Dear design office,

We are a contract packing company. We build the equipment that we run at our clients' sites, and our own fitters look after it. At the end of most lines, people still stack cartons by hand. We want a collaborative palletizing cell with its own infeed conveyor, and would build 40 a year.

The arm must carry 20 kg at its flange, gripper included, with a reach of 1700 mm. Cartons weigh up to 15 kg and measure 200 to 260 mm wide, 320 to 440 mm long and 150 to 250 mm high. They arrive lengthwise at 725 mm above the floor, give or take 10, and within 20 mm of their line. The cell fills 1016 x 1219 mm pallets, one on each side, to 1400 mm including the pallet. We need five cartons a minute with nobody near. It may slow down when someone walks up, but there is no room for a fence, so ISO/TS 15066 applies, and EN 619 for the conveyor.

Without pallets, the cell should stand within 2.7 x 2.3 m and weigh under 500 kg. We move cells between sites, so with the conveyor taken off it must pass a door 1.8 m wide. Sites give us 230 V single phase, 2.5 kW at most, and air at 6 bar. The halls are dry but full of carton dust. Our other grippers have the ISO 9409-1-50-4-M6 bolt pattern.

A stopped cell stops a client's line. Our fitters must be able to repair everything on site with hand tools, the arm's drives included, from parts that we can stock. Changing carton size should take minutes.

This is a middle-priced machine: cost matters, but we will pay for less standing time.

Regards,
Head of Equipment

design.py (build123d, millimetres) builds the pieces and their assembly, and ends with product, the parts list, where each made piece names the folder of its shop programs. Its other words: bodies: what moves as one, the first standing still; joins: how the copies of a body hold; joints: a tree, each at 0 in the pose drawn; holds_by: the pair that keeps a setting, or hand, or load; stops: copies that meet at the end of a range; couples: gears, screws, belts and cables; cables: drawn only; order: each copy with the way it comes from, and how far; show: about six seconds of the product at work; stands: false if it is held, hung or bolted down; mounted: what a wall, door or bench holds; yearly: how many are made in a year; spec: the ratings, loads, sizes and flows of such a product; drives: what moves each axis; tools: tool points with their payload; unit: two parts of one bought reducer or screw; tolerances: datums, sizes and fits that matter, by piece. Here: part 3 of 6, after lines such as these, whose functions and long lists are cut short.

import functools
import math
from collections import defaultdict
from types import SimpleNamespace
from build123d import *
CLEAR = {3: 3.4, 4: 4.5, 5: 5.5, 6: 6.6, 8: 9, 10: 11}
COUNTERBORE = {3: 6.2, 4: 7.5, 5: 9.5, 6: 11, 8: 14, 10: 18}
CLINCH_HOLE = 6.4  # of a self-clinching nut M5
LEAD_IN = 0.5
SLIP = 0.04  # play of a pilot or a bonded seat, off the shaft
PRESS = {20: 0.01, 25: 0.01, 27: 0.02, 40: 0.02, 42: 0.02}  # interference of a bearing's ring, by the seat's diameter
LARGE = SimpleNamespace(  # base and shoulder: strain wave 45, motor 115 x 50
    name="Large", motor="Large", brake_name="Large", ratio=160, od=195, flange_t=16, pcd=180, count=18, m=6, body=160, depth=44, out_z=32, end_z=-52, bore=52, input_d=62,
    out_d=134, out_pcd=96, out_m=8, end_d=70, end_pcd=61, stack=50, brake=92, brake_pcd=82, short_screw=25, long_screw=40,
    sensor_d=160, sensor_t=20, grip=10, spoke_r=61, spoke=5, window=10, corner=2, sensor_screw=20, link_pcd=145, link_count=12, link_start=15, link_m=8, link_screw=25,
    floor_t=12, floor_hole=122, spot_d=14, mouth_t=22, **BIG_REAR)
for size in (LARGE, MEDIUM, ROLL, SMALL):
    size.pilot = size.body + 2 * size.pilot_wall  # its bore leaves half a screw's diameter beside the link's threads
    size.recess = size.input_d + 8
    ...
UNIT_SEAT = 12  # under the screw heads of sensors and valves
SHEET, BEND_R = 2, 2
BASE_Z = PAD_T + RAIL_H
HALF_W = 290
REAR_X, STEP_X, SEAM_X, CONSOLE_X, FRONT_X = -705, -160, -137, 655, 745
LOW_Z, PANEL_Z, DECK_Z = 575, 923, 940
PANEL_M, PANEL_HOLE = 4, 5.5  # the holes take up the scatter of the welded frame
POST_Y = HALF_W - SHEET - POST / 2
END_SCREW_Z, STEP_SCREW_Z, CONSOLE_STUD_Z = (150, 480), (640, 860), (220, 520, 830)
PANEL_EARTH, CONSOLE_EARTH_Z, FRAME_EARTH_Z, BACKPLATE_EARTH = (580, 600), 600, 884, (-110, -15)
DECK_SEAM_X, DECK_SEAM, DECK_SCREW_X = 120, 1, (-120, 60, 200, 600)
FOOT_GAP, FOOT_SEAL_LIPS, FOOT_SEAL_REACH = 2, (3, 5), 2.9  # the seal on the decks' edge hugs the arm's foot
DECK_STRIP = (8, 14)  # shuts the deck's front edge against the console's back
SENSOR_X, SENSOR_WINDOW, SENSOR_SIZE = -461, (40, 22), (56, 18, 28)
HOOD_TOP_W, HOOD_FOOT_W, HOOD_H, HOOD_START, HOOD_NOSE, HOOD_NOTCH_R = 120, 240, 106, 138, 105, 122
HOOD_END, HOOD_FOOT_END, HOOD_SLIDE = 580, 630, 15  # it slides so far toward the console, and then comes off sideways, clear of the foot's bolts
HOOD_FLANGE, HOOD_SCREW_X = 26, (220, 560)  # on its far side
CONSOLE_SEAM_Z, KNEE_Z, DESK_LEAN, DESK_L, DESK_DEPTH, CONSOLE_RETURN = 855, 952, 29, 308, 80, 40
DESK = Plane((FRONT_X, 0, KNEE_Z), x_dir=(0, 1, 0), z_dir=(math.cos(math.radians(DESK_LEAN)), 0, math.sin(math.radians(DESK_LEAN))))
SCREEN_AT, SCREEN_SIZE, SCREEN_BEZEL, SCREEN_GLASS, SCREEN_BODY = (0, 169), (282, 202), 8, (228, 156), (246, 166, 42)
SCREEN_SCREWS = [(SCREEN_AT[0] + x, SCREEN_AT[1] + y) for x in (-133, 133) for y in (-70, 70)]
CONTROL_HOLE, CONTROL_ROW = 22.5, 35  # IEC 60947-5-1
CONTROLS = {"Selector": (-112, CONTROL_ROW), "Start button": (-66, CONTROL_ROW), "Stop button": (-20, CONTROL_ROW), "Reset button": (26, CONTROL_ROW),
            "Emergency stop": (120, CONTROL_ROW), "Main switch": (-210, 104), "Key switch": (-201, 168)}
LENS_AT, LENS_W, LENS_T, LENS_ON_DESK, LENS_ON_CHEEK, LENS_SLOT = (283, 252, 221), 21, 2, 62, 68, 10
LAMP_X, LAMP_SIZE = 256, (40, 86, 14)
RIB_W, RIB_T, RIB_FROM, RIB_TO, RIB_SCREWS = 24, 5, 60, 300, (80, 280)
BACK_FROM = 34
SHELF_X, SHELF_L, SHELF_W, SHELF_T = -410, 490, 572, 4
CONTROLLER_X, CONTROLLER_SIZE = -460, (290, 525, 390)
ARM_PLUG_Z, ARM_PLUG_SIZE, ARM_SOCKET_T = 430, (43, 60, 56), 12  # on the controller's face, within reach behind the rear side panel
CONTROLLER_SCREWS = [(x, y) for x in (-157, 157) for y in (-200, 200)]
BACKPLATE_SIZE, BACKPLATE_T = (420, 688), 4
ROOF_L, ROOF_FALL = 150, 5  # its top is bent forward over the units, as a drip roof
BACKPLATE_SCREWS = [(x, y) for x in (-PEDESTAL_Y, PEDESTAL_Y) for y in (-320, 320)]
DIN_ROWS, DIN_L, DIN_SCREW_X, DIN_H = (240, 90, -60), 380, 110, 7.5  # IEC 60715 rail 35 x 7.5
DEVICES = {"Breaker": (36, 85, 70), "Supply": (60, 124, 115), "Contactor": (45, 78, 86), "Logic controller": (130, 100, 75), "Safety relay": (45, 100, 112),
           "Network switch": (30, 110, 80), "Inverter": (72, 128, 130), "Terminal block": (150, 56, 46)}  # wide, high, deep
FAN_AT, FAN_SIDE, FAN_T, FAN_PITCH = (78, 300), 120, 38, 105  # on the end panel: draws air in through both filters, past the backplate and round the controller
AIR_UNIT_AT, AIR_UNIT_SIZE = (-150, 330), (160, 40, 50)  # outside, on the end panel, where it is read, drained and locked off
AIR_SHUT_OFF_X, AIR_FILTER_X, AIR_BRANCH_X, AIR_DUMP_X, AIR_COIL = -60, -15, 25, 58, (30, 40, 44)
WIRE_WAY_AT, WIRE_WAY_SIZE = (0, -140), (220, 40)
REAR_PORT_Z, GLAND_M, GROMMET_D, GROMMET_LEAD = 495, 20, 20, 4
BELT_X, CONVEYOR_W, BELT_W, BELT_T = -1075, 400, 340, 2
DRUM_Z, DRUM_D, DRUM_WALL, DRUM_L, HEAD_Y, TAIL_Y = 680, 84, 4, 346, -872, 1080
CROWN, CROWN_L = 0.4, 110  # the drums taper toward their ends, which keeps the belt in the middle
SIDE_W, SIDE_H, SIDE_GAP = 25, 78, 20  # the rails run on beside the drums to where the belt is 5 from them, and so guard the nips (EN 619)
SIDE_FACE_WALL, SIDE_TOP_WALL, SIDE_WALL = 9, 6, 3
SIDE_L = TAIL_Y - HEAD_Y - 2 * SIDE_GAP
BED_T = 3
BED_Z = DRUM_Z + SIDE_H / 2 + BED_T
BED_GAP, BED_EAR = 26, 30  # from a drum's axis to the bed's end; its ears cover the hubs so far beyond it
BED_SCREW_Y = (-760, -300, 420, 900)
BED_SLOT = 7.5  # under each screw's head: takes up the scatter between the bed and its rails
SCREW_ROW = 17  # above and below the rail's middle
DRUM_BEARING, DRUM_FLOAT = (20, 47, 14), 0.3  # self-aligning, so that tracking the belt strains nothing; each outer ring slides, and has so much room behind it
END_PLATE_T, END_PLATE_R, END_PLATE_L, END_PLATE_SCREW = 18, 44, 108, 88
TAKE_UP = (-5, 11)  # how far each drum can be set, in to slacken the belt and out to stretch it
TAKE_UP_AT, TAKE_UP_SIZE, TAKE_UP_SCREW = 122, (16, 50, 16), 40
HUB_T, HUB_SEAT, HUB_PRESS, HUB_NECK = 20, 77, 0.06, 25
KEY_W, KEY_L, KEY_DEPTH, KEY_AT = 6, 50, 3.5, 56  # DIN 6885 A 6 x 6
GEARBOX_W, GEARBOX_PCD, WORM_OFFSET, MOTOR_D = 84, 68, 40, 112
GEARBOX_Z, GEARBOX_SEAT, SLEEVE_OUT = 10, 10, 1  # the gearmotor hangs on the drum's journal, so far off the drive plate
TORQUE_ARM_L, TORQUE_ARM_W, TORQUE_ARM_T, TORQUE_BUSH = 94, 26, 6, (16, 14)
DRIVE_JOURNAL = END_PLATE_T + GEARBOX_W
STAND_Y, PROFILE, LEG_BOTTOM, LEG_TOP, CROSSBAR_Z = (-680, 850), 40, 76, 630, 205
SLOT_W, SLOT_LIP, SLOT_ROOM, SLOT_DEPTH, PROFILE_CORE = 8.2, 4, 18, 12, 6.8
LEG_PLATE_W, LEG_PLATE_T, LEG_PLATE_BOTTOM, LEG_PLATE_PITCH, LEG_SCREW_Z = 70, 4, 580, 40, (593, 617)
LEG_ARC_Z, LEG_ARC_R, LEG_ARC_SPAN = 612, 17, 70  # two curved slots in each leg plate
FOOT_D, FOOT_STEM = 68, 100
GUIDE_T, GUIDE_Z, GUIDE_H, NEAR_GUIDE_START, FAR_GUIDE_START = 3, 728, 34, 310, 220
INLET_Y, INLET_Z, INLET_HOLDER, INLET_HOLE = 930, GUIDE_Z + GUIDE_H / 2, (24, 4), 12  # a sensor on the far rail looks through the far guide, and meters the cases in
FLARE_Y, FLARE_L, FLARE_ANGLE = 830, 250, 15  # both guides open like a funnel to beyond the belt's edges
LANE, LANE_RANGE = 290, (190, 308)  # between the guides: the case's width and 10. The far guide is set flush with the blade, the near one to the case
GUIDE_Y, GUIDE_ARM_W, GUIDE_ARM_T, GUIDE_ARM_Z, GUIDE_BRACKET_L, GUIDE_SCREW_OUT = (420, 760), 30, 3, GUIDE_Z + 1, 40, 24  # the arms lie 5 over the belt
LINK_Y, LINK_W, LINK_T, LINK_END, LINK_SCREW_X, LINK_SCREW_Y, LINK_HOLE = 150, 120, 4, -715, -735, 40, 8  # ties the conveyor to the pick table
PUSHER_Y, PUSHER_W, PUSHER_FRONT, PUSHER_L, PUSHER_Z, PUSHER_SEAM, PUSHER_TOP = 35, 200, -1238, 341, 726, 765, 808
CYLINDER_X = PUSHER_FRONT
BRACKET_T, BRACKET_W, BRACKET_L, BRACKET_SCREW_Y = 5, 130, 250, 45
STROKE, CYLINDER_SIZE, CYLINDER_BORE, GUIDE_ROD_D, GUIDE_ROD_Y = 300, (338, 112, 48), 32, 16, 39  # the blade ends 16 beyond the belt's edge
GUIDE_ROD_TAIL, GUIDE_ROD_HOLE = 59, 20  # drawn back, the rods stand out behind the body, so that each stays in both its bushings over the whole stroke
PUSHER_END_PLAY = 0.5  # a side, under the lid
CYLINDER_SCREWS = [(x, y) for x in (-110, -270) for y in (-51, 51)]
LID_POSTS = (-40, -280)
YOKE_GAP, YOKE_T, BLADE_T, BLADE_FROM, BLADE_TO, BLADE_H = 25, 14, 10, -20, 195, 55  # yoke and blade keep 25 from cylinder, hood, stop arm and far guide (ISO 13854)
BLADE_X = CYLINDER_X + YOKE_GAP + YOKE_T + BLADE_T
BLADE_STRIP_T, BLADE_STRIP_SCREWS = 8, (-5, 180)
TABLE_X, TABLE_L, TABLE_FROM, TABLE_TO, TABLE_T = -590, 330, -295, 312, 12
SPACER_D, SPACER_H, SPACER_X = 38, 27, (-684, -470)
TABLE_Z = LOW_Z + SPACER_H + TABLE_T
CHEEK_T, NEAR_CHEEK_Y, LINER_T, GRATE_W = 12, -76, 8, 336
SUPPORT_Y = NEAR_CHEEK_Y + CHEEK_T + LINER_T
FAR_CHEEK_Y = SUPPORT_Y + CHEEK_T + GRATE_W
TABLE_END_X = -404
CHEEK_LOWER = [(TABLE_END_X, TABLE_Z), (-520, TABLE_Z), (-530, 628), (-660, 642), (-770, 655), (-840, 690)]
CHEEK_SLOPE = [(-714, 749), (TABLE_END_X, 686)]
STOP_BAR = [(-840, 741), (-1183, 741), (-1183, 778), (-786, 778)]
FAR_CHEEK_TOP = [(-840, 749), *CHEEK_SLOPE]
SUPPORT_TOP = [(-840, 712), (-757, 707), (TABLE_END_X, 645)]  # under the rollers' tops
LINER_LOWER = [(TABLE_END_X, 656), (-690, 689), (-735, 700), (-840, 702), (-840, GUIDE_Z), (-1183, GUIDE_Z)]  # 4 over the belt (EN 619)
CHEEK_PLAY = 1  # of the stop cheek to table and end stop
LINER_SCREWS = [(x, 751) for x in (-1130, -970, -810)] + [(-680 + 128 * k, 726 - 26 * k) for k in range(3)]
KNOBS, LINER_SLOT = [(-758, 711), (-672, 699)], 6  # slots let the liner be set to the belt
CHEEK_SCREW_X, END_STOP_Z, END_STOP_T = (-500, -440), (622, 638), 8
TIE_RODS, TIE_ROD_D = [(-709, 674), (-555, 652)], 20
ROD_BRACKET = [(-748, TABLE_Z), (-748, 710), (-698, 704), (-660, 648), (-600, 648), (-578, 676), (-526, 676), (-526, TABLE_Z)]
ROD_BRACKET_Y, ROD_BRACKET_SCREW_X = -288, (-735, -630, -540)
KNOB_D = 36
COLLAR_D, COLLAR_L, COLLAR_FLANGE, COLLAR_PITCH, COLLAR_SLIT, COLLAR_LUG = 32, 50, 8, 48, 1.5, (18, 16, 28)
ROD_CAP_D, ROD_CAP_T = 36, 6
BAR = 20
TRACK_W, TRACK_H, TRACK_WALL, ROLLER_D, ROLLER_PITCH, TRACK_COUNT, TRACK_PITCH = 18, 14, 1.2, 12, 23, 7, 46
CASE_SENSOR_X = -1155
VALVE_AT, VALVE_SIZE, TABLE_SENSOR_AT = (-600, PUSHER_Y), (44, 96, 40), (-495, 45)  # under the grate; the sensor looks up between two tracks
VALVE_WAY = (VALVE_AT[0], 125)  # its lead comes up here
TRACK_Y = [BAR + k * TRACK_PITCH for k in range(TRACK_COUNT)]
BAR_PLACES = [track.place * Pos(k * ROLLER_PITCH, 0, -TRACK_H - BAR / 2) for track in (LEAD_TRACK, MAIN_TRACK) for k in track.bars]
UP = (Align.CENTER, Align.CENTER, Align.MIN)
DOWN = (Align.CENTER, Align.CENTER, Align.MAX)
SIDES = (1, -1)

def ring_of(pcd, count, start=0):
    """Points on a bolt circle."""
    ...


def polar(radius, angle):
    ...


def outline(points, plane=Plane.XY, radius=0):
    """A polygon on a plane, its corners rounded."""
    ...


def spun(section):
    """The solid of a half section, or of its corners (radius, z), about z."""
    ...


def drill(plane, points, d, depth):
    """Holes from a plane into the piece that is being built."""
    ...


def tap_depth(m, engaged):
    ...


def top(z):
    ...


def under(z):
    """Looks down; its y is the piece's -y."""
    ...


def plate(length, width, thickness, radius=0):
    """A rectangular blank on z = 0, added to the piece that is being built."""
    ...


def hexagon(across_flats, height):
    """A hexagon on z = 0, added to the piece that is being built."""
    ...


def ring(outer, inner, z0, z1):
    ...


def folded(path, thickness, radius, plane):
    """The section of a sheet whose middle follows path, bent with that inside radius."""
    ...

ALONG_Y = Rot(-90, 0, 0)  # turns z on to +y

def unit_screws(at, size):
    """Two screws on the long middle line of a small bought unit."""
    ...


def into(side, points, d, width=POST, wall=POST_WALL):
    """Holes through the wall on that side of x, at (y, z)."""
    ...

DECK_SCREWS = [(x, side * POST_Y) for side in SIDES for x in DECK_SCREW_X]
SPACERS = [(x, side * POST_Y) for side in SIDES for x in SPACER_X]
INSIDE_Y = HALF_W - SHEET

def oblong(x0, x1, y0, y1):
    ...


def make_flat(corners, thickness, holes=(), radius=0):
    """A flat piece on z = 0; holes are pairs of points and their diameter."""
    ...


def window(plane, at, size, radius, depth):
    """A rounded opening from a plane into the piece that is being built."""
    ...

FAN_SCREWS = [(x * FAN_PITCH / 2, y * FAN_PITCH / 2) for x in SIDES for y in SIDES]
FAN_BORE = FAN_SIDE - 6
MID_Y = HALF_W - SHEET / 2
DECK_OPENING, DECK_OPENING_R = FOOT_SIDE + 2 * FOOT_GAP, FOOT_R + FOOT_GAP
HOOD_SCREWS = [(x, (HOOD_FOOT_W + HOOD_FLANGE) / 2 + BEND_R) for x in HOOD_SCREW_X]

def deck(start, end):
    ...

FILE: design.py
def make_front_deck():
    with BuildPart() as cover:
        deck(DECK_SEAM_X + DECK_SEAM / 2, CONSOLE_X - 0.5)
        drill(top(DECK_Z), [p for p in DECK_SCREWS if p[0] > DECK_SEAM_X], PANEL_HOLE, SHEET)
        drill(top(DECK_Z), HOOD_SCREWS, CLINCH_HOLE, SHEET)
    return cover.part


def make_seam_sealant():
    """Fills the seam between the decks, which stay on when the arm is changed."""
    with BuildPart() as bead:
        deck(DECK_SEAM_X - DECK_SEAM / 2, DECK_SEAM_X + DECK_SEAM / 2)
    return bead.part


def make_foot_seal():
    """Clips on the edge of the decks' opening, with z = 0 at their underside. It is drawn as it stands free, and the arm's foot squeezes it."""
    with BuildPart() as seal:
        for z, t, lip in ((-1.5, 1.5, FOOT_SEAL_LIPS[0]), (0, SHEET, 0), (SHEET, 1.5, FOOT_SEAL_LIPS[1])):
            with BuildSketch(top(z)):
                for grow, mode in ((lip, Mode.ADD), (-FOOT_SEAL_REACH, Mode.SUBTRACT)):
                    RectangleRounded(DECK_OPENING + 2 * grow, DECK_OPENING + 2 * grow, DECK_OPENING_R + grow, mode=mode)
            extrude(amount=t)
    return seal.part


def make_deck_strip():
    return make_block((DECK_STRIP[0], 2 * (INSIDE_Y - BEND_R), DECK_STRIP[1]), 0)


HOOD_LEAN = math.atan2((HOOD_FOOT_W - HOOD_TOP_W) / 2, HOOD_H)
HOOD_FOOT_Z, HOOD_FLANGE_Z = DECK_Z + SHEET / 2 * math.sin(HOOD_LEAN), DECK_Z + SHEET / 2
HOOD_PATH = [(-HOOD_FOOT_W / 2, HOOD_FOOT_Z), (-HOOD_TOP_W / 2, HOOD_FOOT_Z + HOOD_H), (HOOD_TOP_W / 2, HOOD_FOOT_Z + HOOD_H),
             (HOOD_FOOT_W / 2 - (HOOD_FLANGE_Z - HOOD_FOOT_Z) * math.tan(HOOD_LEAN), HOOD_FLANGE_Z), (HOOD_FOOT_W / 2 + HOOD_FLANGE, HOOD_FLANGE_Z)]  # YZ


def make_deck_hood():
    flank, hem = HOOD_H / math.cos(HOOD_LEAN), 8
    with BuildPart() as hood:
        extrude(folded(HOOD_PATH, SHEET, BEND_R, Plane.YZ.offset(HOOD_NOSE)), amount=HOOD_FOOT_END - HOOD_NOSE, dir=(1, 0, 0))
        with Locations((HOOD_END, 0, HOOD_FOOT_Z + HOOD_H - 5)):
            Box(100, HOOD_FOOT_W, 10, align=(Align.MIN, Align.CENTER, Align.MIN), mode=Mode.SUBTRACT)
        with Locations((HOOD_START, 0, DECK_Z)):
            Box(100, 2 * HOOD_FOOT_W, hem, align=(Align.MAX, Align.CENTER, Align.CENTER), mode=Mode.SUBTRACT)
        for side in SIDES:  # the flanks follow the arm's foot at one end and the console at the other
            rise = Vector(0, -side * math.sin(HOOD_LEAN), math.cos(HOOD_LEAN))
            plane = Plane((0, side * HOOD_FOOT_W / 2, HOOD_FOOT_Z), x_dir=(1, 0, 0), z_dir=Vector(1, 0, 0).cross(rise))
            for corners in ([(HOOD_NOSE, 0), (HOOD_START, 0), (HOOD_START, hem), (HOOD_NOSE, flank - 10)],
                            [(HOOD_FOOT_END, hem), (HOOD_FOOT_END, flank), (HOOD_END, flank), (HOOD_END, flank - 10)]):
                extrude(outline(corners, plane), amount=SHEET, both=True, mode=Mode.SUBTRACT)
        drill(top(HOOD_FOOT_Z + HOOD_H + SHEET), [(-6, 0)], 2 * HOOD_NOTCH_R, 2 * SHEET)
        drill(top(DECK_Z + SHEET), HOOD_SCREWS, CLEAR[5], SHEET)
    return hood.part


# ================================================================ console
def on_desk(up, out):
    """The cell's x and z of a point up the desk's slope and out of its face."""
    point = DESK.from_local_coords((0, up, out))
    return point.X, point.Z


BODY_PATH = [(CONSOLE_X + SHEET / 2, CONSOLE_RETURN - HALF_W), (CONSOLE_X + SHEET / 2, -MID_Y), (FRONT_X - SHEET / 2, -MID_Y), (FRONT_X - SHEET / 2, MID_Y),
             (CONSOLE_X + SHEET / 2, MID_Y), (CONSOLE_X + SHEET / 2, HALF_W - CONSOLE_RETURN)]  # XY
DESK_PATH = [(FRONT_X - SHEET / 2, CONSOLE_SEAM_Z), on_desk(SHEET / 2 * math.tan(math.radians(DESK_LEAN / 2)), -SHEET / 2),
             on_desk(DESK_L - SHEET / 2, -SHEET / 2), on_desk(DESK_L - SHEET / 2, -DESK_DEPTH)]  # XZ
BACK_KNEE = (FRONT_X - CONSOLE_X - DESK_DEPTH * math.cos(math.radians(DESK_LEAN))) / math.sin(math.radians(DESK_LEAN))
CONSOLE_STUDS = [(side * POST_Y, z) for side in SIDES for z in CONSOLE_STUD_Z]
BACK_SCREWS = [(side * (INSIDE_Y - RIB_W / 2), y) for side in SIDES for y in RIB_SCREWS]


def make_console_body():
    with BuildPart() as body:
        extrude(folded(BODY_PATH, SHEET, BEND_R, top(BASE_Z)), amount=CONSOLE_SEAM_Z - BASE_Z, dir=(0, 0, 1))
        drill(Plane.YZ.offset(CONSOLE_X + SHEET), CONSOLE_STUDS, 5, SHEET)
    return body.part


def make_console_desk():
    with BuildPart() as desk:
        extrude(folded(DESK_PATH, SHEET, BEND_R, Plane.XZ), amount=INSIDE_Y, both=True)
        window(DESK, SCREEN_AT, (SCREEN_BODY[0] + 1, SCREEN_BODY[1] + 1), 2, SHEET)
        drill(DESK, SCREEN_SCREWS, CLEAR[4], SHEET)
        drill(DESK, CONTROLS.values(), CONTROL_HOLE, SHEET)
        for side in SIDES:
            for y in LENS_AT:
                window(DESK, (side * LAMP_X, y), (LAMP_SIZE[0] - 4, LENS_SLOT), 4, SHEET)
    return desk.part


def make_console_cheek():
    corners = [(CONSOLE_X, CONSOLE_SEAM_Z), (FRONT_X, CONSOLE_SEAM_Z), (FRONT_X, KNEE_Z), on_desk(DESK_L, 0), on_desk(DESK_L, -DESK_DEPTH), on_desk(BACK_KNEE, -DESK_DEPTH)]
    with BuildPart() as cheek:
        add(make_flat(corners, SHEET))
        with BuildSketch():
            with Locations(*[on_desk(y, -LENS_ON_CHEEK / 2) for y in LENS_AT]):
                SlotOverall(LENS_ON_CHEEK - 20, LENS_SLOT, rotation=DESK_LEAN)
            with Locations(*[on_desk(y, 0) for y in LENS_AT]):
                Rectangle(2 * LENS_T, LENS_W + 0.6, rotation=DESK_LEAN)  # takes the lens's bend
        extrude(amount=SHEET, mode=Mode.SUBTRACT)
    return cheek.part


def make_console_rib():
    return make_flat(oblong(-RIB_W / 2, RIB_W / 2, RIB_FROM, RIB_TO), RIB_T, [([(0, y) for y in RIB_SCREWS], 5)])


def make_console_back():
    return make_flat(oblong(0.5 - INSIDE_Y, INSIDE_Y - 0.5, BACK_FROM, DESK_L - SHEET - 0.5), SHEET, [(BACK_SCREWS, CLEAR[5])])


LENS_PATH = [(-LENS_ON_DESK, LENS_T / 2), (LENS_T / 2, LENS_T / 2), (LENS_T / 2, -LENS_ON_CHEEK)]  # XZ


def make_lens():
    """Wraps the console's corner, which is its y axis: one leg on the desk, one on the cheek."""
    with BuildPart() as lens:
        extrude(folded(LENS_PATH, LENS_T, LENS_T, Plane.XZ), amount=LENS_W / 2, both=True)
        fillet([edge for along, out in ((Axis.Z, Axis.X), (Axis.X, Axis.Z)) for edge in lens.edges().filter_by(along).group_by(out)[0]], LENS_W / 2 - 0.5)
    return lens.part


def make_block(size, radius=2):
    with BuildPart() as block:
        plate(*size, radius)
    return block.part


def make_touchscreen():
    with BuildPart() as screen:
        plate(*SCREEN_SIZE, SCREEN_BEZEL, 5)
        Box(*SCREEN_BODY, align=DOWN)
        window(top(SCREEN_BEZEL), (0, 2), [side + 3 for side in SCREEN_GLASS], 1, 1.5)
        drill(top(SCREEN_BEZEL - 1.5), [(x - SCREEN_AT[0], y - SCREEN_AT[1]) for x, y in SCREEN_SCREWS], 4, SCREEN_BEZEL - 1.5)
    return screen.part


CONTROL_HEADS = {  # half sections above the desk, and the grip (long, wide, high) of those that turn
    "Selector": ([(15, 0), (15, 12), (13, 14), (0, 14)], (28, 7, 27)),
    "Key switch": ([(15, 0), (15, 12), (13, 14), (0, 14)], (20, 3, 22)),
    "Main switch": ([(22, 0), (22, 10), (19, 13), (0, 13)], (54, 16, 46)),
    "Emergency stop": ([(14, 0), (14, 30), (20, 33), (20, 42), (16, 46), (0, 47)], None),
    "Button": ([(15, 0), (15, 10), (12.5, 11), (12, 13), (0, 13)], None)}


def make_control(kind):
    """A 22 mm control with its contact block."""
    head, grip = CONTROL_HEADS[kind]
    with BuildPart() as control:
        revolve(outline([(0, -44), (10, -44), (10, -14), (11, -14), (11, 0), *head], Plane.XZ), Axis.Z)
        if grip:
            plate(grip[1], grip[0], grip[2], grip[1] / 3)
    return control.part


SWITCH_BODY = (44, 44, 42)


def make_switch_body():
    """The main switch's contacts; it holds the handle from behind the desk."""
    with BuildPart() as body:
        plate(*SWITCH_BODY, 4)
        drill(top(SWITCH_BODY[2]), [(0, 0)], 22, 12)
        Hole(10.1)
    return body.part


def make_control_nut():
    return spun(ring(29, 22, 0, 5))


def make_stop_collar():
    return spun(ring(60, CONTROL_HOLE, 0, 1.5))


def make_switch_plate():
    return make_flat(oblong(-32, 32, -32, 32), 1.5, [([(0, 0)], CONTROL_HOLE)], 4)


# ================================================================ inside the cabinet
DIN_SCREWS = [(side * DIN_SCREW_X, y) for y in DIN_ROWS for side in SIDES]


ROOF_ROOT = (BACKPLATE_SIZE[1] / 2 + BACKPLATE_T, BACKPLATE_T / 2)
BACKPLATE_PATH = [(-BACKPLATE_SIZE[1] / 2, BACKPLATE_T / 2), ROOF_ROOT, tuple(root + run for root, run in zip(ROOF_ROOT, polar(ROOF_L, 90 + ROOF_FALL)))]  # YZ


def make_backplate():
    with BuildPart() as back:
        extrude(folded(BACKPLATE_PATH, BACKPLATE_T, BACKPLATE_T, Plane.YZ), amount=BACKPLATE_SIZE[0] / 2, both=True)
        face = top(BACKPLATE_T)
        drill(face, BACKPLATE_SCREWS, PANEL_HOLE, BACKPLATE_T)
        drill(face, [BACKPLATE_EARTH] + DIN_SCREWS, 4, BACKPLATE_T)
        window(face, WIRE_WAY_AT, WIRE_WAY_SIZE, 12, BACKPLATE_T)
    return back.part


def make_air_unit():
    """In a row along x: shut-off valve with its lockable knob, filter regulator with knob, gauge and bowl, branch, and dump valve with its coil."""
    _, high, deep = AIR_UNIT_SIZE
    with BuildPart() as unit:
        plate(*AIR_UNIT_SIZE, 3)
        for x, d, length in ((AIR_SHUT_OFF_X, 30, 26), (AIR_FILTER_X, 34, 42), (AIR_FILTER_X, 38, -95), (AIR_FILTER_X, 10, -110), (AIR_DUMP_X, 16, -40)):
            with Locations(Pos(x, math.copysign(high / 2, length), deep / 2) * Rot(math.copysign(90, -length), 0, 0)):
                Cylinder(d / 2, abs(length), align=UP)
        with Locations((AIR_FILTER_X, 0, deep)):
            Cylinder(high / 2 - 2, 14, align=UP)
        with Locations((AIR_DUMP_X, (high + AIR_COIL[1]) / 2, deep / 2)):
            Box(*AIR_COIL)
        drill(under(0), unit_screws((0, 0), AIR_UNIT_SIZE), 4, UNIT_SEAT)
    return unit.part


def make_din_rail():
    half = [(0, 0), (13.5, 0), (13.5, DIN_H - 1), (17.5, DIN_H - 1), (17.5, DIN_H), (12.5, DIN_H), (12.5, 1), (0, 1)]
    with BuildPart() as rail:
        extrude(outline(half[1:-1] + [(-y, z) for y, z in half[-2:0:-1]], Plane.YZ), amount=DIN_L / 2, both=True)
        drill(top(1), [(side * DIN_SCREW_X, 0) for side in SIDES], CLEAR[4], 1)
    return rail.part


def make_device(name):
    """A unit that clips on the rail, stepped at its two rows of terminals."""
    wide, high, deep = DEVICES[name]
    half = [(17, DIN_H - 2.5), (18.5, DIN_H - 3.5), (high / 2, DIN_H - 3.5), (high / 2, deep - 16), (high / 2 - 12, deep - 16), (high / 2 - 12, deep)]
    clip = [(17.5, DIN_H), (17.5, DIN_H - 1), (17, DIN_H - 1)]
    with BuildPart() as device:
        extrude(outline(clip + half + [(-y, z) for y, z in (clip + half)[::-1]], Plane.YZ), amount=wide / 2, both=True)
    return device.part


def make_fan():
    with BuildPart() as fan:
        plate(FAN_SIDE, FAN_SIDE, FAN_T, 6)
        drill(top(FAN_T), [(0, 0)], FAN_BORE, FAN_T)
        Cylinder(26, FAN_T, align=UP)
        with PolarLocations(40, 5):
            Box(36, 12, 4, align=UP)
        drill(under(0), FAN_SCREWS, 4, UNIT_SEAT)
    return fan.part


ARM_SOCKET = Plane((CONTROLLER_SIZE[0] / 2 + ARM_SOCKET_T, polar(*LARGE.sockets["near"])[1], ARM_PLUG_Z - BASE_Z - SHELF_T), x_dir=(0, 1, 0), z_dir=(1, 0, 0))


def make_controller():
    long, wide, high = CONTROLLER_SIZE
    with BuildPart() as box:
        plate(long, wide, high, 12)
        plate(long + 48, wide - 80, 4, 6)
        drill(top(4), CONTROLLER_SCREWS, CLEAR[4], 4)
        with Locations(ARM_SOCKET):
            Box(*ARM_PLUG_SIZE[:2], ARM_SOCKET_T, align=DOWN)
        extrude(plug_insert(ARM_SOCKET), amount=-ARM_SOCKET_T, mode=Mode.SUBTRACT)
    return box.part


def plug_insert(plane):
    """One corner is cut off, so that the plug goes in one way only."""
    x, y = (side / 2 - 6 for side in ARM_PLUG_SIZE[:2])
    return outline([(-x, -y), (x, -y), (x, y - 8), (x - 8, y), (-x, y)], plane)


def make_arm_plug():
    with BuildPart() as hood:
        plate(*ARM_PLUG_SIZE, 5)
        chamfer(hood.faces().sort_by(Axis.Z)[-1].edges(), 4)
        extrude(plug_insert(Plane.XY), amount=-ARM_SOCKET_T)
    return hood.part


def make_edge_guard():
    """Lines the wire way in the backplate."""
    with BuildPart() as guard:
        for z, t, grow in ((-1.5, 1.5, 1.5), (0, BACKPLATE_T, 0), (BACKPLATE_T, 1.5, 3)):
            with BuildSketch(top(z)):
                RectangleRounded(*(side + 2 * grow for side in WIRE_WAY_SIZE), 12 + grow)
                RectangleRounded(*(side - 4 for side in WIRE_WAY_SIZE), 10, mode=Mode.SUBTRACT)
            extrude(amount=t)
    return guard.part


def make_cable_gland():
    with BuildPart() as gland:
        revolve(outline([(0, -10), (GLAND_M / 2, -10), (GLAND_M / 2, 0), (11.5, 0), (11.5, 21), (8, 26), (0, 26)], Plane.XZ), Axis.Z)
        hexagon(24, 5)
        Hole(5.1)
    return gland.part


def make_panel_socket():
    with BuildPart() as socket:
        revolve(outline([(0, -10), (GLAND_M / 2, -10), (GLAND_M / 2, 0), (7.5, 0), (7.5, 14), (6, 14), (6, 6), (0, 6)], Plane.XZ), Axis.Z)
        hexagon(24, 4)
    return socket.part


def make_gland_nut():
    with BuildPart() as nut:
        hexagon(26, 6)
        Hole(GLAND_M / 2)
    return nut.part

def make_grommet(d, lead=0):
    """Closes on a lead of that diameter; without one it only lines the hole."""
    r, bore = d / 2, lead / 2 or d / 2 - 3
    return spun([(bore, -1.5), (r + 1.5, -1.5), (r + 1.5, 0), (r, 0), (r, SHEET), (r + 3, SHEET), (r + 3, SHEET + 2.5), (bore, SHEET + 2.5)])


# ================================================================ conveyor
RAIL_START = HEAD_Y + SIDE_GAP
END_PLATE_SCREWS = [(END_PLATE_SCREW, side * SCREW_ROW) for side in SIDES]
END_PLATE_SLOTS = [[(x + shift, y) for shift in TAKE_UP] for x, y in END_PLATE_SCREWS]
LINK_SCREWS = [LINK_Y + side * LINK_SCREW_Y for side in SIDES]
GEARBOX_SCREWS = ring_of(GEARBOX_PCD, 4, 45)
BED_SCREWS = [(side * (CONVEYOR_W - SIDE_W) / 2, y) for side in SIDES for y in BED_SCREW_Y]


def conveyor_rail_section(side):
    """An aluminium profile with two cells and a groove down each face; the walls that take screws are thick."""
    w, h = SIDE_W / 2, SIDE_H / 2
    half = [(w, -h), (w, -4), (w - 3, -4), (w - 3, 4), (w, 4), (w, h)]
    cells = [oblong(*sorted((side * (SIDE_WALL - w), side * (w - SIDE_FACE_WALL))), *span) for span in ((8, h - SIDE_WALL), (SIDE_TOP_WALL - h, -8))]
    return half + [(-x, -y) for x, y in half], cells


def make_conveyor_rail(side):
    """Along z, which is the cell's y; its y is down, and its outer face lies on that side of x."""
    places = [HEAD_Y + END_PLATE_SCREW, HEAD_Y + TAKE_UP_AT, TAIL_Y - END_PLATE_SCREW, *(y + k * LEG_PLATE_PITCH / 2 for y in STAND_Y for k in SIDES)]
    places += [*GUIDE_Y, *([INLET_Y, *(PUSHER_Y + k * BRACKET_SCREW_Y for k in SIDES)] if side < 0 else [])]
    shape, cells = conveyor_rail_section(side)
    with BuildPart() as rail:
        extrude(outline(shape), amount=SIDE_L, dir=(0, 0, 1))
        for cell in cells:
            extrude(outline(cell), amount=SIDE_L, dir=(0, 0, 1), mode=Mode.SUBTRACT)
        holes = [(k * SCREW_ROW, y) for y in places for k in SIDES] + [(SCREW_ROW, y) for y in LINK_SCREWS if side > 0]
        into(side, [(down, y - RAIL_START) for down, y in holes], 6, SIDE_W, SIDE_FACE_WALL)
        drill(Plane.XZ.offset(SIDE_H / 2), [(0, y - RAIL_START) for y in BED_SCREW_Y], 5, SIDE_TOP_WALL)
    return rail.part


def make_near_conveyor_rail():
    return make_conveyor_rail(1)


def make_far_conveyor_rail():
    return make_conveyor_rail(-1)


def make_slider_bed():
    edge, ear = CONVEYOR_W / 2, DRUM_L / 2 + 2
    half = [(ear, HEAD_Y + BED_GAP), (ear, HEAD_Y - BED_EAR), (edge, HEAD_Y - BED_EAR), (edge, TAIL_Y + BED_EAR), (ear, TAIL_Y + BED_EAR), (ear, TAIL_Y - BED_GAP)]
    with BuildPart() as bed:
        add(make_flat(half + [(-x, y) for x, y in half[::-1]], BED_T, radius=3))
        with BuildSketch():
            with Locations(*BED_SCREWS):
                SlotOverall(BED_SLOT, CLEAR[5], rotation=90)
        extrude(amount=BED_T, mode=Mode.SUBTRACT)
    return bed.part


GUIDE_FACES = {1: BLADE_X + LANE, -1: BLADE_X}
GUIDE_BRACKET_PATH = [(BRACKET_T / 2, DRUM_Z - 32), (BRACKET_T / 2, GUIDE_ARM_Z - BRACKET_T / 2), (GUIDE_BRACKET_L, GUIDE_ARM_Z - BRACKET_T / 2)]  # XZ
GUIDE_SLOT = [BELT_X + CONVEYOR_W / 2 + GUIDE_SCREW_OUT - BLADE_X - width - GUIDE_T for width in LANE_RANGE]  # the screw's places, from the guide's back


def guide_path(side):
    """On XY, with the guide's face on x = 0 and its back toward that side."""
    x, (out, on) = side * GUIDE_T / 2, polar(FLARE_L, 90 - FLARE_ANGLE)
    return [(x, NEAR_GUIDE_START if side > 0 else FAR_GUIDE_START), (x, FLARE_Y), (x + side * out, FLARE_Y + on)]


def make_side_guide(side):
    with BuildPart() as guide:
        extrude(folded(guide_path(side), GUIDE_T, GUIDE_T, Plane.XY), amount=GUIDE_H, dir=(0, 0, 1))
        if side < 0:
            flare = Plane(Pos(0, FLARE_Y, GUIDE_H / 2) * Rot(0, 0, FLARE_ANGLE) * Plane.YZ.offset(1).location)
            drill(flare, [((INLET_Y - FLARE_Y) / math.cos(math.radians(FLARE_ANGLE)), 0)], INLET_HOLE, GUIDE_T + 2)
    return guide.part


def make_near_guide():
    return make_side_guide(1)


def make_far_guide():
    return make_side_guide(-1)


def make_guide_arm():
    """Welded on a guide's back, and clamped on its bracket through the slot."""
    with BuildPart() as arm:
        with BuildSketch():
            Rectangle(GUIDE_SLOT[0] + GUIDE_ARM_W / 2, GUIDE_ARM_W, align=(Align.MIN, Align.CENTER))
            fillet(vertices().group_by(Axis.X)[-1], 8)
            with Locations((sum(GUIDE_SLOT) / 2, 0)):
                SlotOverall(GUIDE_SLOT[0] - GUIDE_SLOT[1] + 6, CLEAR[6], mode=Mode.SUBTRACT)
        extrude(amount=GUIDE_ARM_T)
    return arm.part


def make_guide_bracket():
    """x = 0 lies on the rail's outer face."""
    with BuildPart() as bracket:
        extrude(folded(GUIDE_BRACKET_PATH, BRACKET_T, BRACKET_T, Plane.XZ), amount=GUIDE_ARM_W / 2, both=True)
        drill(Plane.YZ.offset(BRACKET_T), [(0, DRUM_Z + side * SCREW_ROW) for side in SIDES], CLEAR[6], BRACKET_T)
        drill(top(GUIDE_ARM_Z), [(GUIDE_SCREW_OUT, 0)], 6, BRACKET_T)
    return bracket.part


def make_inlet_sensor():
    """On its holder, which lies on the rail at z = 0; y is down."""
    (wide, thick), high = INLET_HOLDER, SENSOR_SIZE[2]
    with BuildPart() as sensor:
        add(make_flat(oblong(-wide / 2, wide / 2, DRUM_Z - INLET_Z - high / 2, SCREW_ROW + wide / 2), thick, [([(0, side * SCREW_ROW) for side in SIDES], CLEAR[6])], 3))
        with Locations((0, DRUM_Z - INLET_Z, 0)):
            Box(SENSOR_SIZE[1], high, high, align=DOWN)
    return sensor.part


NEAR_FACE = BELT_X + CONVEYOR_W / 2
LINK_Z = TABLE_Z - TABLE_T - LINK_T
LINK_PATH = [(NEAR_FACE + LINK_T / 2, DRUM_Z - 4), (NEAR_FACE + LINK_T / 2, LINK_Z + LINK_T / 2), (LINK_END, LINK_Z + LINK_T / 2)]  # XZ


def make_conveyor_bracket():
    with BuildPart() as bracket:
        extrude(folded(LINK_PATH, LINK_T, LINK_T, Plane.XZ.offset(-LINK_Y)), amount=LINK_W / 2, both=True)
        drill(Plane.YZ.offset(NEAR_FACE + LINK_T), [(y, DRUM_Z - SCREW_ROW) for y in LINK_SCREWS], LINK_HOLE, LINK_T)
        drill(top(LINK_Z + LINK_T), [(LINK_SCREW_X, y) for y in LINK_SCREWS], LINK_HOLE, LINK_T)
    return bracket.part


def bearing_plate():
    """z = 0 lies on the rail; x points from the drum to the conveyor's middle."""
    with BuildSketch() as blank:
        Circle(END_PLATE_R)
        Rectangle(END_PLATE_L, 2 * END_PLATE_R, align=(Align.MIN, Align.CENTER))
        with Locations(*[(x + sum(TAKE_UP) / 2, y) for x, y in END_PLATE_SCREWS]):
            SlotCenterToCenter(TAKE_UP[1] - TAKE_UP[0], CLEAR[6], mode=Mode.SUBTRACT)
    extrude(blank.sketch, amount=END_PLATE_T)
    drill(under(0), [(0, 0)], DRUM_BEARING[1] + SLIP / 2, DRUM_BEARING[2] + DRUM_FLOAT)


def make_bearing_plate():
    with BuildPart() as end:
        bearing_plate()
        drill(under(0), [(0, 0)], DRUM_BEARING[1] - 8, DRUM_BEARING[2] + 1)
    return end.part


def make_drive_plate():
    with BuildPart() as end:
        bearing_plate()
        drill(under(0), [(0, 0)], DRUM_BEARING[1] - 8, END_PLATE_T)
        drill(top(END_PLATE_T), [(TORQUE_ARM_L, 0)], 6, END_PLATE_T)
    return end.part


def make_take_up_block():
    long, wide, high = TAKE_UP_SIZE
    with BuildPart() as block:
        plate(long, wide, high)
        drill(top(high), [(0, side * SCREW_ROW) for side in SIDES], CLEAR[6], high)
        drill(Plane.YZ.offset(long / 2), [(0, high / 2)], 6, long)
    return block.part


def make_drum_shell():
    r, end = DRUM_D / 2, DRUM_L / 2
    half = [(r, end - CROWN_L), (r - CROWN, end), (HUB_SEAT / 2, end), (HUB_SEAT / 2, end - HUB_T), (r - DRUM_WALL, end - HUB_T)]
    return spun(half + [(x, -z) for x, z in half[::-1]])


def drum_hub_profile(journal):
    """z = 0 lies on the bearing plate's inner face."""
    c, r, disc, face = LEAD_IN, DRUM_BEARING[0] / 2, (HUB_SEAT + HUB_PRESS) / 2, (DRUM_L - CONVEYOR_W) / 2
    seat = [(r + PRESS[DRUM_BEARING[0]] / 2, z) for z in (0, DRUM_BEARING[2] - c)]
    tip = [(r - SLIP / 2, DRUM_BEARING[2]), (r - SLIP / 2, journal - c)] if journal > DRUM_BEARING[2] else []
    return [(0, face - HUB_T), (disc - c / 2, face - HUB_T), (disc, face - HUB_T + c / 2), (disc, face), (HUB_NECK / 2, face), (HUB_NECK / 2, 0), *seat, *tip, (r - c, journal), (0, journal)]


def make_drum_hub():
    return spun(drum_hub_profile(DRUM_BEARING[2]))


KEY_PLANE = Plane((0, DRUM_BEARING[0] / 2 - KEY_DEPTH, KEY_AT), x_dir=(0, 0, 1), z_dir=(0, 1, 0))


def make_key():
    with BuildPart() as key:
        with BuildSketch(KEY_PLANE):
            SlotOverall(KEY_L, KEY_W)
        extrude(amount=KEY_W)
    return key.part


def make_drive_hub():
    with BuildPart() as hub:
        revolve(outline(drum_hub_profile(DRIVE_JOURNAL), Plane.XZ), Axis.Z)
        add(make_key(), mode=Mode.SUBTRACT)
        drill(top(DRIVE_JOURNAL), [(0, 0)], 8, tap_depth(8, 13))
    return hub.part


def make_belt():
    with BuildPart() as belt:
        with BuildSketch(Plane.YZ):
            SlotCenterToCenter(TAIL_Y - HEAD_Y, DRUM_D + 2 * BELT_T)
            SlotCenterToCenter(TAIL_Y - HEAD_Y, DRUM_D, mode=Mode.SUBTRACT)
        extrude(amount=BELT_W / 2, both=True)
    return belt.part


MOTOR_AXIS = Pos(WORM_OFFSET, 0, 47) * ALONG_Y


def make_gearmotor():
    """Worm box and its motor, which hangs along +y; z = 0 is the drive plate's outer face."""
    r = MOTOR_D / 2
    with BuildPart() as unit:
        extrude(outline(oblong(-36, 74, -46, 42), top(GEARBOX_Z), 6), amount=GEARBOX_W - GEARBOX_Z, dir=(0, 0, 1))
        add(MOTOR_AXIS * spun([(0, 40), (34, 40), (34, 62), (r, 62), (r, 74), (r - 10, 76), (r - 10, 168), (r + 2, 170), (r + 2, 196), (r - 12, 214), (0, 214)]))
        with Locations(MOTOR_AXIS * Pos(0, 0, 122)):
            with PolarLocations(r - 7, 16):
                Box(10, 5, 88)  # cooling fins
        extrude(outline(oblong(-58, 0, 86, 160), top(11), 6), amount=72, dir=(0, 0, 1))  # terminal box
        drill(top(GEARBOX_W), [(0, 0)], 35.2, GEARBOX_W)
        drill(top(60.2), [(0, 0)], 54.2, 26.4)  # room of the worm wheel
        drill(top(GEARBOX_W), GEARBOX_SCREWS, CLEAR[6], GEARBOX_W)
        drill(top(GEARBOX_W), GEARBOX_SCREWS, COUNTERBORE[6], GEARBOX_W - GEARBOX_Z - GEARBOX_SEAT)
    return unit.part


def make_gearmotor_sleeve():
    end = GEARBOX_W + SLEEVE_OUT
    with BuildPart() as sleeve:
        revolve(outline(ring(35, DRUM_BEARING[0], SLEEVE_OUT, end), Plane.XZ), Axis.Z)
        revolve(outline(ring(54, 35, 34, 60), Plane.XZ), Axis.Z)
        Box(KEY_W, DRUM_BEARING[0] / 2 + 2.8, end, align=(Align.CENTER, Align.MIN, Align.MIN), mode=Mode.SUBTRACT)
    return sleeve.part


SPACER_RING_L = END_PLATE_T - DRUM_BEARING[2] + SLEEVE_OUT


def make_spacer_ring():
    """Between the bearing's inner ring and the gearmotor's sleeve."""
    return spun(ring(DRUM_BEARING[0] + 8, DRUM_BEARING[0] + 0.1, 0, SPACER_RING_L))


def make_torque_arm():
    """Screwed to the gearbox. Its rubber bush takes the torque, and lets the box follow the journal; it passes between the take-up's screws."""
    with BuildPart() as arm:
        with BuildSketch():
            Circle(END_PLATE_R)
            with Locations((TORQUE_ARM_L / 2, 0)):
                SlotCenterToCenter(TORQUE_ARM_L, TORQUE_ARM_W)
        extrude(amount=TORQUE_ARM_T)
        drill(top(TORQUE_ARM_T), [(0, 0)], DRUM_BEARING[1], TORQUE_ARM_T)
        drill(top(TORQUE_ARM_T), [(TORQUE_ARM_L, 0)], TORQUE_BUSH[0], TORQUE_ARM_T)
        drill(top(TORQUE_ARM_T), GEARBOX_SCREWS, 6, TORQUE_ARM_T)
    return arm.part


def make_torque_bush():
    """Rubber on a steel core, which its screw clamps to the drive plate."""
    r, length = (TORQUE_BUSH[0] + SLIP) / 2, TORQUE_BUSH[1]
    return spun([(3.1, 0), (5, 0), (5, 1), (r, 1), (r, length - 1), (5, length - 1), (5, length), (3.1, length)])


def profile_section():
    """40 x 40 aluminium profile with four 8 mm slots."""
    h, neck, room = PROFILE / 2, SLOT_W / 2, SLOT_ROOM / 2
    half = [(h, h - 2), (h, neck), (h - SLOT_LIP, neck), (h - SLOT_LIP, room), (h - SLOT_LIP - 3, room), (h - SLOT_DEPTH, neck)]
    face = [(x, -y) for x, y in half] + half[::-1]
    return [p for x_way, y_way in ((1, 0), (0, 1), (-1, 0), (0, -1)) for p in [(x * x_way - y * y_way, x * y_way + y * x_way) for x, y in face]]


PROFILE_THREAD = 32


def profile(length):
    extrude(outline(profile_section()), amount=length, dir=(0, 0, 1))
    drill(top(length), [(0, 0)], PROFILE_CORE, length)
    drill(under(0), [(0, 0)], 8, PROFILE_THREAD)


def make_leg():
    with BuildPart() as leg:
        profile(LEG_TOP - LEG_BOTTOM)
        drill(Plane.YZ.offset(PROFILE / 2), [(0, CROSSBAR_Z - LEG_BOTTOM)], CLEAR[8], PROFILE)
    return leg.part


def make_crossbar():
    length = CONVEYOR_W - 2 * PROFILE
    with BuildPart() as bar:
        profile(length)
        drill(top(length), [(0, 0)], 8, PROFILE_THREAD)
    return bar.part


LEG_PLATE_SCREWS = [(x * LEG_PLATE_PITCH / 2, DRUM_Z + y * SCREW_ROW) for x in SIDES for y in SIDES]


def make_leg_plate():
    holes = [(LEG_PLATE_SCREWS + [(0, z) for z in LEG_SCREW_Z], CLEAR[6])]
    with BuildPart() as gusset:
        add(make_flat(oblong(-LEG_PLATE_W / 2, LEG_PLATE_W / 2, LEG_PLATE_BOTTOM, BED_Z - BED_T), LEG_PLATE_T, holes, 8))
        with BuildSketch():
            with Locations((0, LEG_ARC_Z)):
                for middle in (0, 180):
                    SlotArc(Edge.make_circle(LEG_ARC_R, start_angle=middle - LEG_ARC_SPAN / 2, end_angle=middle + LEG_ARC_SPAN / 2), CLEAR[6])
        extrude(amount=LEG_PLATE_T, mode=Mode.SUBTRACT)
    return gusset.part


def make_slot_nut():
    """z = 0 lies in the profile's face."""
    half = [(3.9, -1), (3.9, -SLOT_LIP), (8, -SLOT_LIP), (8, -SLOT_LIP - 3), (4.5, -10.5)]
    with BuildPart() as nut:
        extrude(outline(half + [(-x, z) for x, z in half[::-1]], Plane.XZ), amount=10, both=True)
        drill(top(0), [(0, 0)], 6, 11)
    return nut.part


def make_levelling_foot():
    return spun([(0, 0), (FOOT_D / 2, 0), (FOOT_D / 2, 6), (10, 14), (7, 20), (4, 20), (4, FOOT_STEM), (0, FOOT_STEM)])


# ================================================================ pusher: x and z as in the cell, y = 0 on its middle
CYLINDER_Z = PUSHER_Z + SHEET
CYLINDER_MID = CYLINDER_SIZE[2] / 2
PUSHER_SCREWS = [(CYLINDER_X + x, y) for x, y in CYLINDER_SCREWS]
FAR_FACE = BELT_X - CONVEYOR_W / 2
BRACKET_PATH = [(FAR_FACE - BRACKET_T / 2, DRUM_Z - 32), (FAR_FACE - BRACKET_T / 2, PUSHER_Z - BRACKET_T / 2), (FAR_FACE - BRACKET_L, PUSHER_Z - BRACKET_T / 2)]  # XZ
BRACKET_SCREWS = [(x * BRACKET_SCREW_Y, DRUM_Z + y * SCREW_ROW) for x in SIDES for y in SIDES]
HOOD_SIDES = [side * (PUSHER_W - SHEET) / 2 for side in (-1, 1)]
TRAY_PATH, LID_PATH = ([(HOOD_SIDES[0], edge), (HOOD_SIDES[0], z), (HOOD_SIDES[1], z), (HOOD_SIDES[1], edge)]
                       for edge, z in ((PUSHER_SEAM - 0.5, PUSHER_Z + SHEET / 2), (PUSHER_SEAM + 0.5, PUSHER_TOP - SHEET / 2)))  # YZ
BLADE_SCREWS = [(side * 22, CYLINDER_MID) for side in SIDES]
HOSE_PORT, HOSE_PORT_D = (0, PUSHER_Z + 54), 40


def make_pusher_bracket():
    with BuildPart() as bracket:
        extrude(folded(BRACKET_PATH, BRACKET_T, BRACKET_T, Plane.XZ), amount=BRACKET_W / 2, both=True)
        drill(Plane.YZ.offset(FAR_FACE), BRACKET_SCREWS, CLEAR[6], BRACKET_T)
        drill(top(PUSHER_Z), PUSHER_SCREWS, 5, BRACKET_T)
    return bracket.part


def make_pusher_tray():
    with BuildPart() as tray:
        extrude(folded(TRAY_PATH, SHEET, BEND_R, Plane.YZ.offset(PUSHER_FRONT)), amount=PUSHER_L, dir=(-1, 0, 0))
        drill(top(CYLINDER_Z), PUSHER_SCREWS, CLEAR[5], SHEET)
    return tray.part


def make_pusher_lid():
    with BuildPart() as lid:
        extrude(folded(LID_PATH, SHEET, BEND_R, Plane.YZ.offset(PUSHER_FRONT)), amount=PUSHER_L, dir=(-1, 0, 0))
        drill(top(PUSHER_TOP), [(CYLINDER_X + x, 0) for x in LID_POSTS], CLEAR[3], SHEET)
    return lid.part


def make_pusher_end():
    half = PUSHER_W / 2 - SHEET - PUSHER_END_PLAY
    holes = [([HOSE_PORT], HOSE_PORT_D), ([(side * GUIDE_ROD_Y, CYLINDER_Z + CYLINDER_MID) for side in SIDES], GUIDE_ROD_HOLE)]
    return make_flat(oblong(-half, half, CYLINDER_Z, PUSHER_TOP - SHEET - 0.5), SHEET, holes, 3)


PISTON_L, CYLINDER_NOSE = 20, 12


def make_cylinder_body():
    """Its front face is x = 0."""
    long, wide, high = CYLINDER_SIZE
    with BuildPart() as body:
        Box(long, wide, high, align=(Align.MAX, Align.CENTER, Align.MIN))
        drill(Plane.YZ, [(y, CYLINDER_MID) for y in (-GUIDE_ROD_Y, GUIDE_ROD_Y)], GUIDE_ROD_D + 0.1, long)
        drill(Plane.YZ, [(0, CYLINDER_MID)], GUIDE_ROD_D + 0.1, CYLINDER_NOSE)
        drill(Plane.YZ.offset(-CYLINDER_NOSE), [(0, CYLINDER_MID)], CYLINDER_BORE + 0.1, STROKE + PISTON_L)
        drill(top(high), CYLINDER_SCREWS, CLEAR[5], high)
        drill(top(high), [(x, 0) for x in LID_POSTS], 3, 7)
    return body.part


def make_cylinder_slide():
    piston = -CYLINDER_NOSE - STROKE
    with BuildPart() as slide:
        extrude(outline(oblong(-54, 54, 3, CYLINDER_SIZE[2] - 3), Plane.YZ.offset(YOKE_GAP), 4), amount=YOKE_T, dir=(1, 0, 0))
        for y, d, start, end in ((0, GUIDE_ROD_D, YOKE_GAP, piston), (0, CYLINDER_BORE, piston, piston - PISTON_L),
                                 *((side * GUIDE_ROD_Y, GUIDE_ROD_D, YOKE_GAP, -CYLINDER_SIZE[0] - GUIDE_ROD_TAIL) for side in SIDES)):
            with Locations(Plane.YZ.offset(start).location * Pos(y, CYLINDER_MID)):
                Cylinder(d / 2, start - end, align=DOWN)
        drill(Plane.YZ.offset(YOKE_GAP + YOKE_T), BLADE_SCREWS, 6, YOKE_T - 1)
    return slide.part


BLADE_ENDS = (BLADE_FROM - PUSHER_Y, BLADE_TO - PUSHER_Y)
BLADE_TOP = Plane((0, 3 + BLADE_H, BLADE_T / 2), x_dir=(1, 0, 0), z_dir=(0, 1, 0))
STRIP_SCREWS = [(y - PUSHER_Y, 0) for y in BLADE_STRIP_SCREWS]


def make_pusher_blade():
    with BuildPart() as blade:
        add(make_flat(oblong(*BLADE_ENDS, 3, 3 + BLADE_H), BLADE_T, [(BLADE_SCREWS, CLEAR[6])], 4))
        drill(BLADE_TOP, STRIP_SCREWS, 4, tap_depth(4, 8))
    return blade.part


def make_blade_strip():
    """A bright bar along the blade's top."""
    with BuildPart() as strip:
        plate(BLADE_TO - BLADE_FROM, BLADE_T, BLADE_STRIP_T, 3)
        drill(top(BLADE_STRIP_T), [(x - sum(BLADE_ENDS) / 2, y) for x, y in STRIP_SCREWS], CLEAR[4], BLADE_STRIP_T)
    return strip.part


# ================================================================ pick table: cheeks lie with the cell's x and z as their x and y
BAR_ENDS = [(place.position.X, place.position.Z) for place in BAR_PLACES]
FAR_CHEEK_SCREWS, SUPPORT_SCREWS = ([(x, y + CHEEK_T / 2) for x in CHEEK_SCREW_X] for y in (FAR_CHEEK_Y, SUPPORT_Y))
ROD_BRACKET_SCREWS = [(x, ROD_BRACKET_Y + CHEEK_T / 2) for x in ROD_BRACKET_SCREW_X]
END_STOP_SCREWS = [(y + CHEEK_T / 2, z) for y in (SUPPORT_Y, FAR_CHEEK_Y) for z in END_STOP_Z]
TIE_ROD_L = FAR_CHEEK_Y + CHEEK_T - ROD_BRACKET_Y
CASE_SENSOR_SIZE = (56, 11, 30)


def make_table_plate():
    holes = [(SPACERS + FAR_CHEEK_SCREWS + SUPPORT_SCREWS + ROD_BRACKET_SCREWS, CLEAR[6]), (unit_screws(VALVE_AT, VALVE_SIZE) + unit_screws(TABLE_SENSOR_AT, SENSOR_SIZE), 4),
             ([(LINK_SCREW_X, y) for y in LINK_SCREWS], 6), ([VALVE_WAY], LARGE.tube_bore)]
    return make_flat(oblong(TABLE_X - TABLE_L / 2, TABLE_X + TABLE_L / 2, TABLE_FROM, TABLE_TO), TABLE_T, holes, 6)


def make_table_spacer():
    """Welded on the low rail; it stands through the low deck."""
    with BuildPart() as spacer:
        Cylinder(SPACER_D / 2, SPACER_H + SHEET, align=UP)
        drill(top(SPACER_H + SHEET), [(0, 0)], 6, tap_depth(6, 13))
    return spacer.part


def tap_foot(places):
    drill(Plane.XZ.offset(-TABLE_Z), [(x, CHEEK_T / 2) for x in places], 6, tap_depth(6, 8))


def make_grate_side(upper_edge):
    with BuildPart() as side:
        add(make_flat(CHEEK_LOWER + upper_edge, CHEEK_T, [(TIE_RODS, TIE_ROD_D + 0.4), (BAR_ENDS, CLEAR[6])]))
        drill(Plane.YZ.offset(TABLE_END_X), [(z, CHEEK_T / 2) for z in END_STOP_Z], 5, tap_depth(5, 8))
        tap_foot(CHEEK_SCREW_X)
    return side.part


def make_far_cheek():
    return make_grate_side(FAR_CHEEK_TOP)


def make_grate_support():
    return make_grate_side(SUPPORT_TOP)


def sliding(corners):
    """An outline that stands off table and end stop."""
    return [(min(x, TABLE_END_X - CHEEK_PLAY), max(z, TABLE_Z + CHEEK_PLAY)) for x, z in corners]


COLLAR_SCREWS = [(side * COLLAR_PITCH / 2, 0) for side in SIDES]
LINER_SLOTS = [(LINER_SCREWS, CLEAR[4]), (KNOBS, CLEAR[6])]


def stop_cheek_blank():
    with BuildPart() as blank:
        add(make_flat(sliding(CHEEK_LOWER + STOP_BAR + CHEEK_SLOPE), CHEEK_T, [(TIE_RODS, TIE_ROD_D + 0.4), ([(x + dx, z) for x, z in TIE_RODS for dx, _ in COLLAR_SCREWS], CLEAR[5])]))
        drill(Plane((0, STOP_BAR[2][1], 0), x_dir=(1, 0, 0), z_dir=(0, 1, 0)), [(x, -CHEEK_T / 2) for x, _ in unit_screws((CASE_SENSOR_X, 0), CASE_SENSOR_SIZE)], 4, tap_depth(4, 8))
    return blank.part


def make_stop_cheek():
    """The near cheek; its arm reaches across the belt and stops each case."""
    with BuildPart() as cheek:
        add(stop_cheek_blank())
        with BuildSketch():
            for points, width in LINER_SLOTS:
                with Locations(*points):
                    SlotCenterToCenter(LINER_SLOT, width, rotation=90)
        extrude(amount=CHEEK_T, mode=Mode.SUBTRACT)
    return cheek.part


def make_stop_liner():
    """The case runs along it; it shuts the gap between the stop arm and the belt."""
    return make_flat(sliding(LINER_LOWER + STOP_BAR[2:] + CHEEK_SLOPE), LINER_T, [(LINER_SCREWS, 4), (KNOBS, 6)])


def make_rod_bracket():
    with BuildPart() as bracket:
        add(make_flat(ROD_BRACKET, CHEEK_T, [(TIE_RODS, TIE_ROD_D + 0.4)]))
        tap_foot(ROD_BRACKET_SCREW_X)
    return bracket.part


def make_tie_rod():
    with BuildPart() as rod:
        Cylinder(TIE_ROD_D / 2, TIE_ROD_L, align=UP)
        for end in (under(0), top(TIE_ROD_L)):
            drill(end, [(0, 0)], 8, tap_depth(8, 14))
    return rod.part


def rod_cap_profile():
    return [(CLEAR[8] / 2, 0), (ROD_CAP_D / 2, 0), (ROD_CAP_D / 2, ROD_CAP_T - 2), (ROD_CAP_D / 2 - 2, ROD_CAP_T), (CLEAR[8] / 2, ROD_CAP_T)]


def make_rod_cap():
    return spun(rod_cap_profile())


CLAMP_SCREW = Plane((-(COLLAR_D + 5) / 2, COLLAR_LUG[1] / 2, COLLAR_L - COLLAR_LUG[2] / 2), x_dir=(1, 0, 0), z_dir=(0, 1, 0))


def make_clamp_collar():
    """Its flange is screwed to the stop cheek; its outer part is cut free and slit, and a screw draws it on to the rod."""
    long, wide, high = COLLAR_LUG
    with BuildPart() as collar:
        with BuildSketch():
            SlotOverall(COLLAR_PITCH + 14, COLLAR_D)
        extrude(amount=COLLAR_FLANGE)
        Cylinder(COLLAR_D / 2, COLLAR_L, align=UP)
        with Locations((CLAMP_SCREW.origin.X + 2, 0, COLLAR_L)):
            Box(long, wide, high, align=DOWN)
        Hole(TIE_ROD_D / 2)
        with Locations((0, 0, COLLAR_L - high)):
            Box(COLLAR_D, COLLAR_SLIT, high, align=(Align.MAX, Align.CENTER, Align.MIN), mode=Mode.SUBTRACT)
            Box(COLLAR_D, COLLAR_D, COLLAR_SLIT, align=(Align.MAX, Align.CENTER, Align.MAX), mode=Mode.SUBTRACT)
        drill(CLAMP_SCREW, [(0, 0)], 5, wide)
        drill(CLAMP_SCREW, [(0, 0)], CLEAR[5], wide / 2)
        drill(top(COLLAR_FLANGE), COLLAR_SCREWS, 5, COLLAR_FLANGE)
    return collar.part


KNOB_STUD = CHEEK_T + LINER_T


def make_star_knob():
    with BuildPart() as knob:
        revolve(outline([(0, -KNOB_STUD), (3, -KNOB_STUD), (3, 0), (8, 0), (8, 31), (KNOB_D / 2, 35), (KNOB_D / 2, 46), (KNOB_D / 2 - 4, 49), (0, 49)], Plane.XZ), Axis.Z)
        drill(top(49), ring_of(KNOB_D + 4, 7), 10, 18)
    return knob.part


def make_grate_bar():
    """Along z, which is the cell's y; its y is down."""
    with BuildPart() as bar:
        plate(BAR, BAR, GRATE_W)
        for end in (under(0), top(GRATE_W)):
            drill(end, [(0, 0)], 6, tap_depth(6, 10))
        drill(Plane.XZ.offset(BAR / 2), [(0, y) for y in TRACK_Y], 4, tap_depth(4, 7))
    return bar.part


def track_screws(track):
    return [track.bars[0] * ROLLER_PITCH, track.bars[-1] * ROLLER_PITCH]


def make_track(track):
    """A steel channel with rollers that turn freely in it; they are drawn as one with it."""
    floor, channel = TRACK_WALL - TRACK_H, TRACK_H - 3
    with BuildPart() as rail:
        with Locations((0, 0, -TRACK_H)):
            Box(track.rollers * ROLLER_PITCH, TRACK_W, channel, align=(Align.MIN, Align.CENTER, Align.MIN))
        with Locations((0, 0, floor)):
            Box(track.rollers * ROLLER_PITCH, TRACK_W - 2 * TRACK_WALL, channel, align=(Align.MIN, Align.CENTER, Align.MIN), mode=Mode.SUBTRACT)
        with Locations(*[Pos((k + 0.5) * ROLLER_PITCH, 0, -ROLLER_D / 2) * ALONG_Y for k in range(track.rollers)]):
            Cylinder(ROLLER_D / 2, TRACK_W - 2 * TRACK_WALL - 1)
            Cylinder(1.5, TRACK_W - TRACK_WALL)
        drill(top(floor), [(x, 0) for x in track_screws(track)], CLEAR[4], TRACK_WALL)
    return rail.part
